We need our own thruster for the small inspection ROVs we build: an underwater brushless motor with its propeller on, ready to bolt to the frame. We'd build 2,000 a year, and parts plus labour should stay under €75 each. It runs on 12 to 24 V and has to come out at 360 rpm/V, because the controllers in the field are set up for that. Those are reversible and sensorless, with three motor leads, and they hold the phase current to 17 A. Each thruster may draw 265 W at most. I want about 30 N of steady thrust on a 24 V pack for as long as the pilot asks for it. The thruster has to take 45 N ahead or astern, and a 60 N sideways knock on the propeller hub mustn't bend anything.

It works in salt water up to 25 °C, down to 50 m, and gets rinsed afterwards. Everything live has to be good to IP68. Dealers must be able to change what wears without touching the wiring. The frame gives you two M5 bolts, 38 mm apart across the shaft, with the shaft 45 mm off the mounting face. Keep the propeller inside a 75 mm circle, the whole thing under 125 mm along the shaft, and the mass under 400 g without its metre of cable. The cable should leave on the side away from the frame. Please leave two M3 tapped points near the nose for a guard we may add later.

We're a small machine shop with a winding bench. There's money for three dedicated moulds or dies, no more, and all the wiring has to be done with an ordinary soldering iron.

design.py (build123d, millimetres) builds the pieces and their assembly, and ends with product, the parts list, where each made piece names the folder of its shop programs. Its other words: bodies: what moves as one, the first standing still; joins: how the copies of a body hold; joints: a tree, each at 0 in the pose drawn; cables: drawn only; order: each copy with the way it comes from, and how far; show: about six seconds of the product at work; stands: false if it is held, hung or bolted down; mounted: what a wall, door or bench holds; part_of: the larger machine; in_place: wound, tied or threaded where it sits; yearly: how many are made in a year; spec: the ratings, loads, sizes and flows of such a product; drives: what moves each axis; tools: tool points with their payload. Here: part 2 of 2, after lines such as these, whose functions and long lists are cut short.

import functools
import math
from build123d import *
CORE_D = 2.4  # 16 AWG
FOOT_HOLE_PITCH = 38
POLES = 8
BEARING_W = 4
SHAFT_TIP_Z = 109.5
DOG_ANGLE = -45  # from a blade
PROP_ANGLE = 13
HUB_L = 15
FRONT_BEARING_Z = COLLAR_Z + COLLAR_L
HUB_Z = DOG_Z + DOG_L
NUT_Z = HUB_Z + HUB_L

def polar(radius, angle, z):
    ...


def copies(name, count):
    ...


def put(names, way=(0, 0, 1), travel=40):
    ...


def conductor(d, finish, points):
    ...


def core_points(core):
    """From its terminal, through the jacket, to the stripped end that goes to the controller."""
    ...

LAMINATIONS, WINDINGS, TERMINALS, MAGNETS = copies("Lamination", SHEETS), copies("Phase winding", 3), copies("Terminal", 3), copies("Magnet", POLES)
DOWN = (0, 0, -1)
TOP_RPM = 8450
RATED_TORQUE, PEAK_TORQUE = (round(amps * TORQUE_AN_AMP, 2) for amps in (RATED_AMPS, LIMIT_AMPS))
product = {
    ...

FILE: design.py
    "joins": [
        *[[a, b, "press"] for a, b in zip(LAMINATIONS, LAMINATIONS[1:])], *[[name, "Can-1", "glue"] for name in LAMINATIONS],
        *[[name, "Stack coat-1", "glue"] for name in (LAMINATIONS[0], LAMINATIONS[-1], "Board carrier-1")],
        *[[name, "Connection board-1", "solder"] for name in (*WINDINGS, *TERMINALS)],
        ["Cap-1", "Can-1", "glue"], ["Bush-1", "Cap-1", "glue"], ["Bush liner-1", "Bush-1", "press"], ["Crimp sleeve-1", "Cable-1", "crimp"],
        *[[name, "Potting-1", "glue"] for name in (*WINDINGS, *TERMINALS, "Stack coat-1", "Board carrier-1", "Connection board-1", "Can-1", "Cap-1", "Bush-1", "Cable-1", "Crimp sleeve-1")],
        *[[name, "Shaft-1", "press"] for name in ("Rotor core-1", *copies("Bearing inner ring", 2))],  # the core is bonded as well
        *[[name, "Rotor core-1", "glue"] for name in MAGNETS],
        *[[name, "Rotor resin-1", "glue"] for name in (*MAGNETS, "Rotor core-1", "Rotor sleeve-1", "Shaft-1")],
        ["Set screw-1", "Drive dog-1", "glue"], ["Bracket screw-1", "Cap-1", "glue"],  # medium thread locker, which a key undoes and which keeps the thread dry
    ],
    "joints": [{"name": "propeller", "type": "hinge", "on": "case", "moves": "rotor", "at": [0, 0, FRONT_BEARING_Z + BEARING_W / 2], "axis": [0, 0, 1]}],
    # Direct drive; the speed is that at 24 V unloaded. In water the propeller takes 0.31 N m at 2850 rpm, so full throttle gives
    #   on 12 V: 2600 rpm, 10 A, 110 W, 24 N of thrust;
    #   on 24 V: 3400 rpm at the 17 A limit, 252 W before iron, drag and cable losses, 40 to 45 N of thrust.
    "drives": [{"joint": "propeller", "by": ["Phase winding-2", "Magnet-1"], "rated": RATED_TORQUE, "peak": PEAK_TORQUE, "speed": TOP_RPM * 360 / 60, "brake": False}],
    "tools": [{"on": "Propeller-1", "at": [0, 0, HUB_Z + HUB_L / 2], "payload_kg": 3}],  # it carries nothing: this is its thrust at rated torque, about 30 N
    # Supply: 12 to 24 V DC, 17 A at most, from the vehicle's battery through its 20 A fuse, main switch and stop, which cuts the drive.
    # Motor: the vehicle's reversible sensorless controller, of the kind that measures and regulates phase current, set to 17 A and still to be shown to cut the drive after 2 s of stall, feeds U, V and W
    # through the one cable (style 2517, 3 x 16 AWG, 14 A rms a core). There is no brake, encoder, sensor or fan.
    # Each core is soldered to a terminal; the board joins each terminal to its phase's start lead, and the three star leads to each other.
    "cables": [conductor(CORE_D, f"{colour} plastic", core_points(core)) for core, colour in enumerate(("red", "yellow", "blue"))],
    "order": [
        # The stack leaves the die as one part, and is dipped hot in fluidised powder
        {"group": "stack", "steps": [{"put": LAMINATIONS[:1]}, *[put(name, travel=5) for name in LAMINATIONS[1:]], {"put": ["Stack coat-1"], "in_place": "poured"}]},
        {"group": "board", "steps": [{"put": ["Connection board-1"]}, put(TERMINALS, travel=5)]},
        # Leads and terminals are soldered to the board in the open, and the phases tested, before the stator goes into the can
        {"group": "stator", "steps": [{"put": ["@stack"]}, *[{"put": [name], "in_place": "wound"} for name in WINDINGS], put("Board carrier-1", travel=15), put("@board", travel=10)]},
        # The cable is drawn on out of the well to take O-ring and sleeve, and then back, which seats the ring
        {"group": "cap", "steps": [
            {"put": ["Cap-1"]}, put("Cable-1", (1, 0, 0), 12), *[{"put": [name], "path": [[-12, 0, 0], [0, 0, 15]]} for name in ("Cable O-ring-1", "Crimp sleeve-1")]]},
        {"group": "rotor", "steps": [
            {"put": ["Shaft-1"]}, put("Rotor core-1", DOWN, 40), *[put(name, polar(1, k * 360 / POLES, 0), 10) for k, name in enumerate(MAGNETS)],
            put("Rotor sleeve-1", DOWN, 45), {"put": ["Rotor resin-1"], "in_place": "poured"},
            put(["Bearing inner ring-1", "Bearing outer ring-1"], DOWN, 10), put(["Bearing inner ring-2", "Bearing outer ring-2"], travel=70)]},
        # The cap goes on over the three stiff terminals and takes the key; the cores are soldered 7 below its rim, before the bush goes in
        {"put": ["Can-1"]}, put("@stator", travel=62), put("@cap", travel=30), put("Bush-1", travel=20), {"put": ["Potting-1"], "in_place": "poured"},
        # The rotor goes in from the tail. Its shaft runs in the liner's whole length before the magnets reach the stator
        put("Bush liner-1", DOWN, 70), put("Wave spring-1", DOWN, 50), put("@rotor", DOWN, 115), put("Tail cover-1", DOWN, 15), put(copies("Cover screw", 3), DOWN, 10),
        put("Bracket-1", (-1, 0, 0), 35), put("Bracket screw-1", (-1, 0, 0), 70),
        put("Drive dog-1", travel=35), put("Set screw-1", polar(1, PROP_ANGLE + DOG_ANGLE, 0), 40), put("Propeller-1", travel=30), put("Lock nut-1", travel=15),
    ],
    "show": [{"move": {"propeller": 360}, "seconds": 1.5}, {"move": {"propeller": 1800}, "seconds": 2.5, "steady": True}, {"move": {"propeller": 720}, "seconds": 2}],
    "stands": False, "mounted": ["Bracket-1"], "part_of": "underwater vehicle",
    "spec": {
        "size": [None, None, SHAFT_TIP_Z],
        "grams": 335,
        "volts": 24, "watts": 265,
        "ip": 68,
        "mates": [["Bracket-1", f"holes {FOOT_HOLE_PITCH}"]],
        "loads": [*({"on": "Propeller-1", "newtons": 45, "way": [0, 0, way], "at": [0, 0, NUT_Z]} for way in (-1, 1)), {"joint": "propeller", "newton_metres": PEAK_TORQUE}],  # at the current limit
    },
}
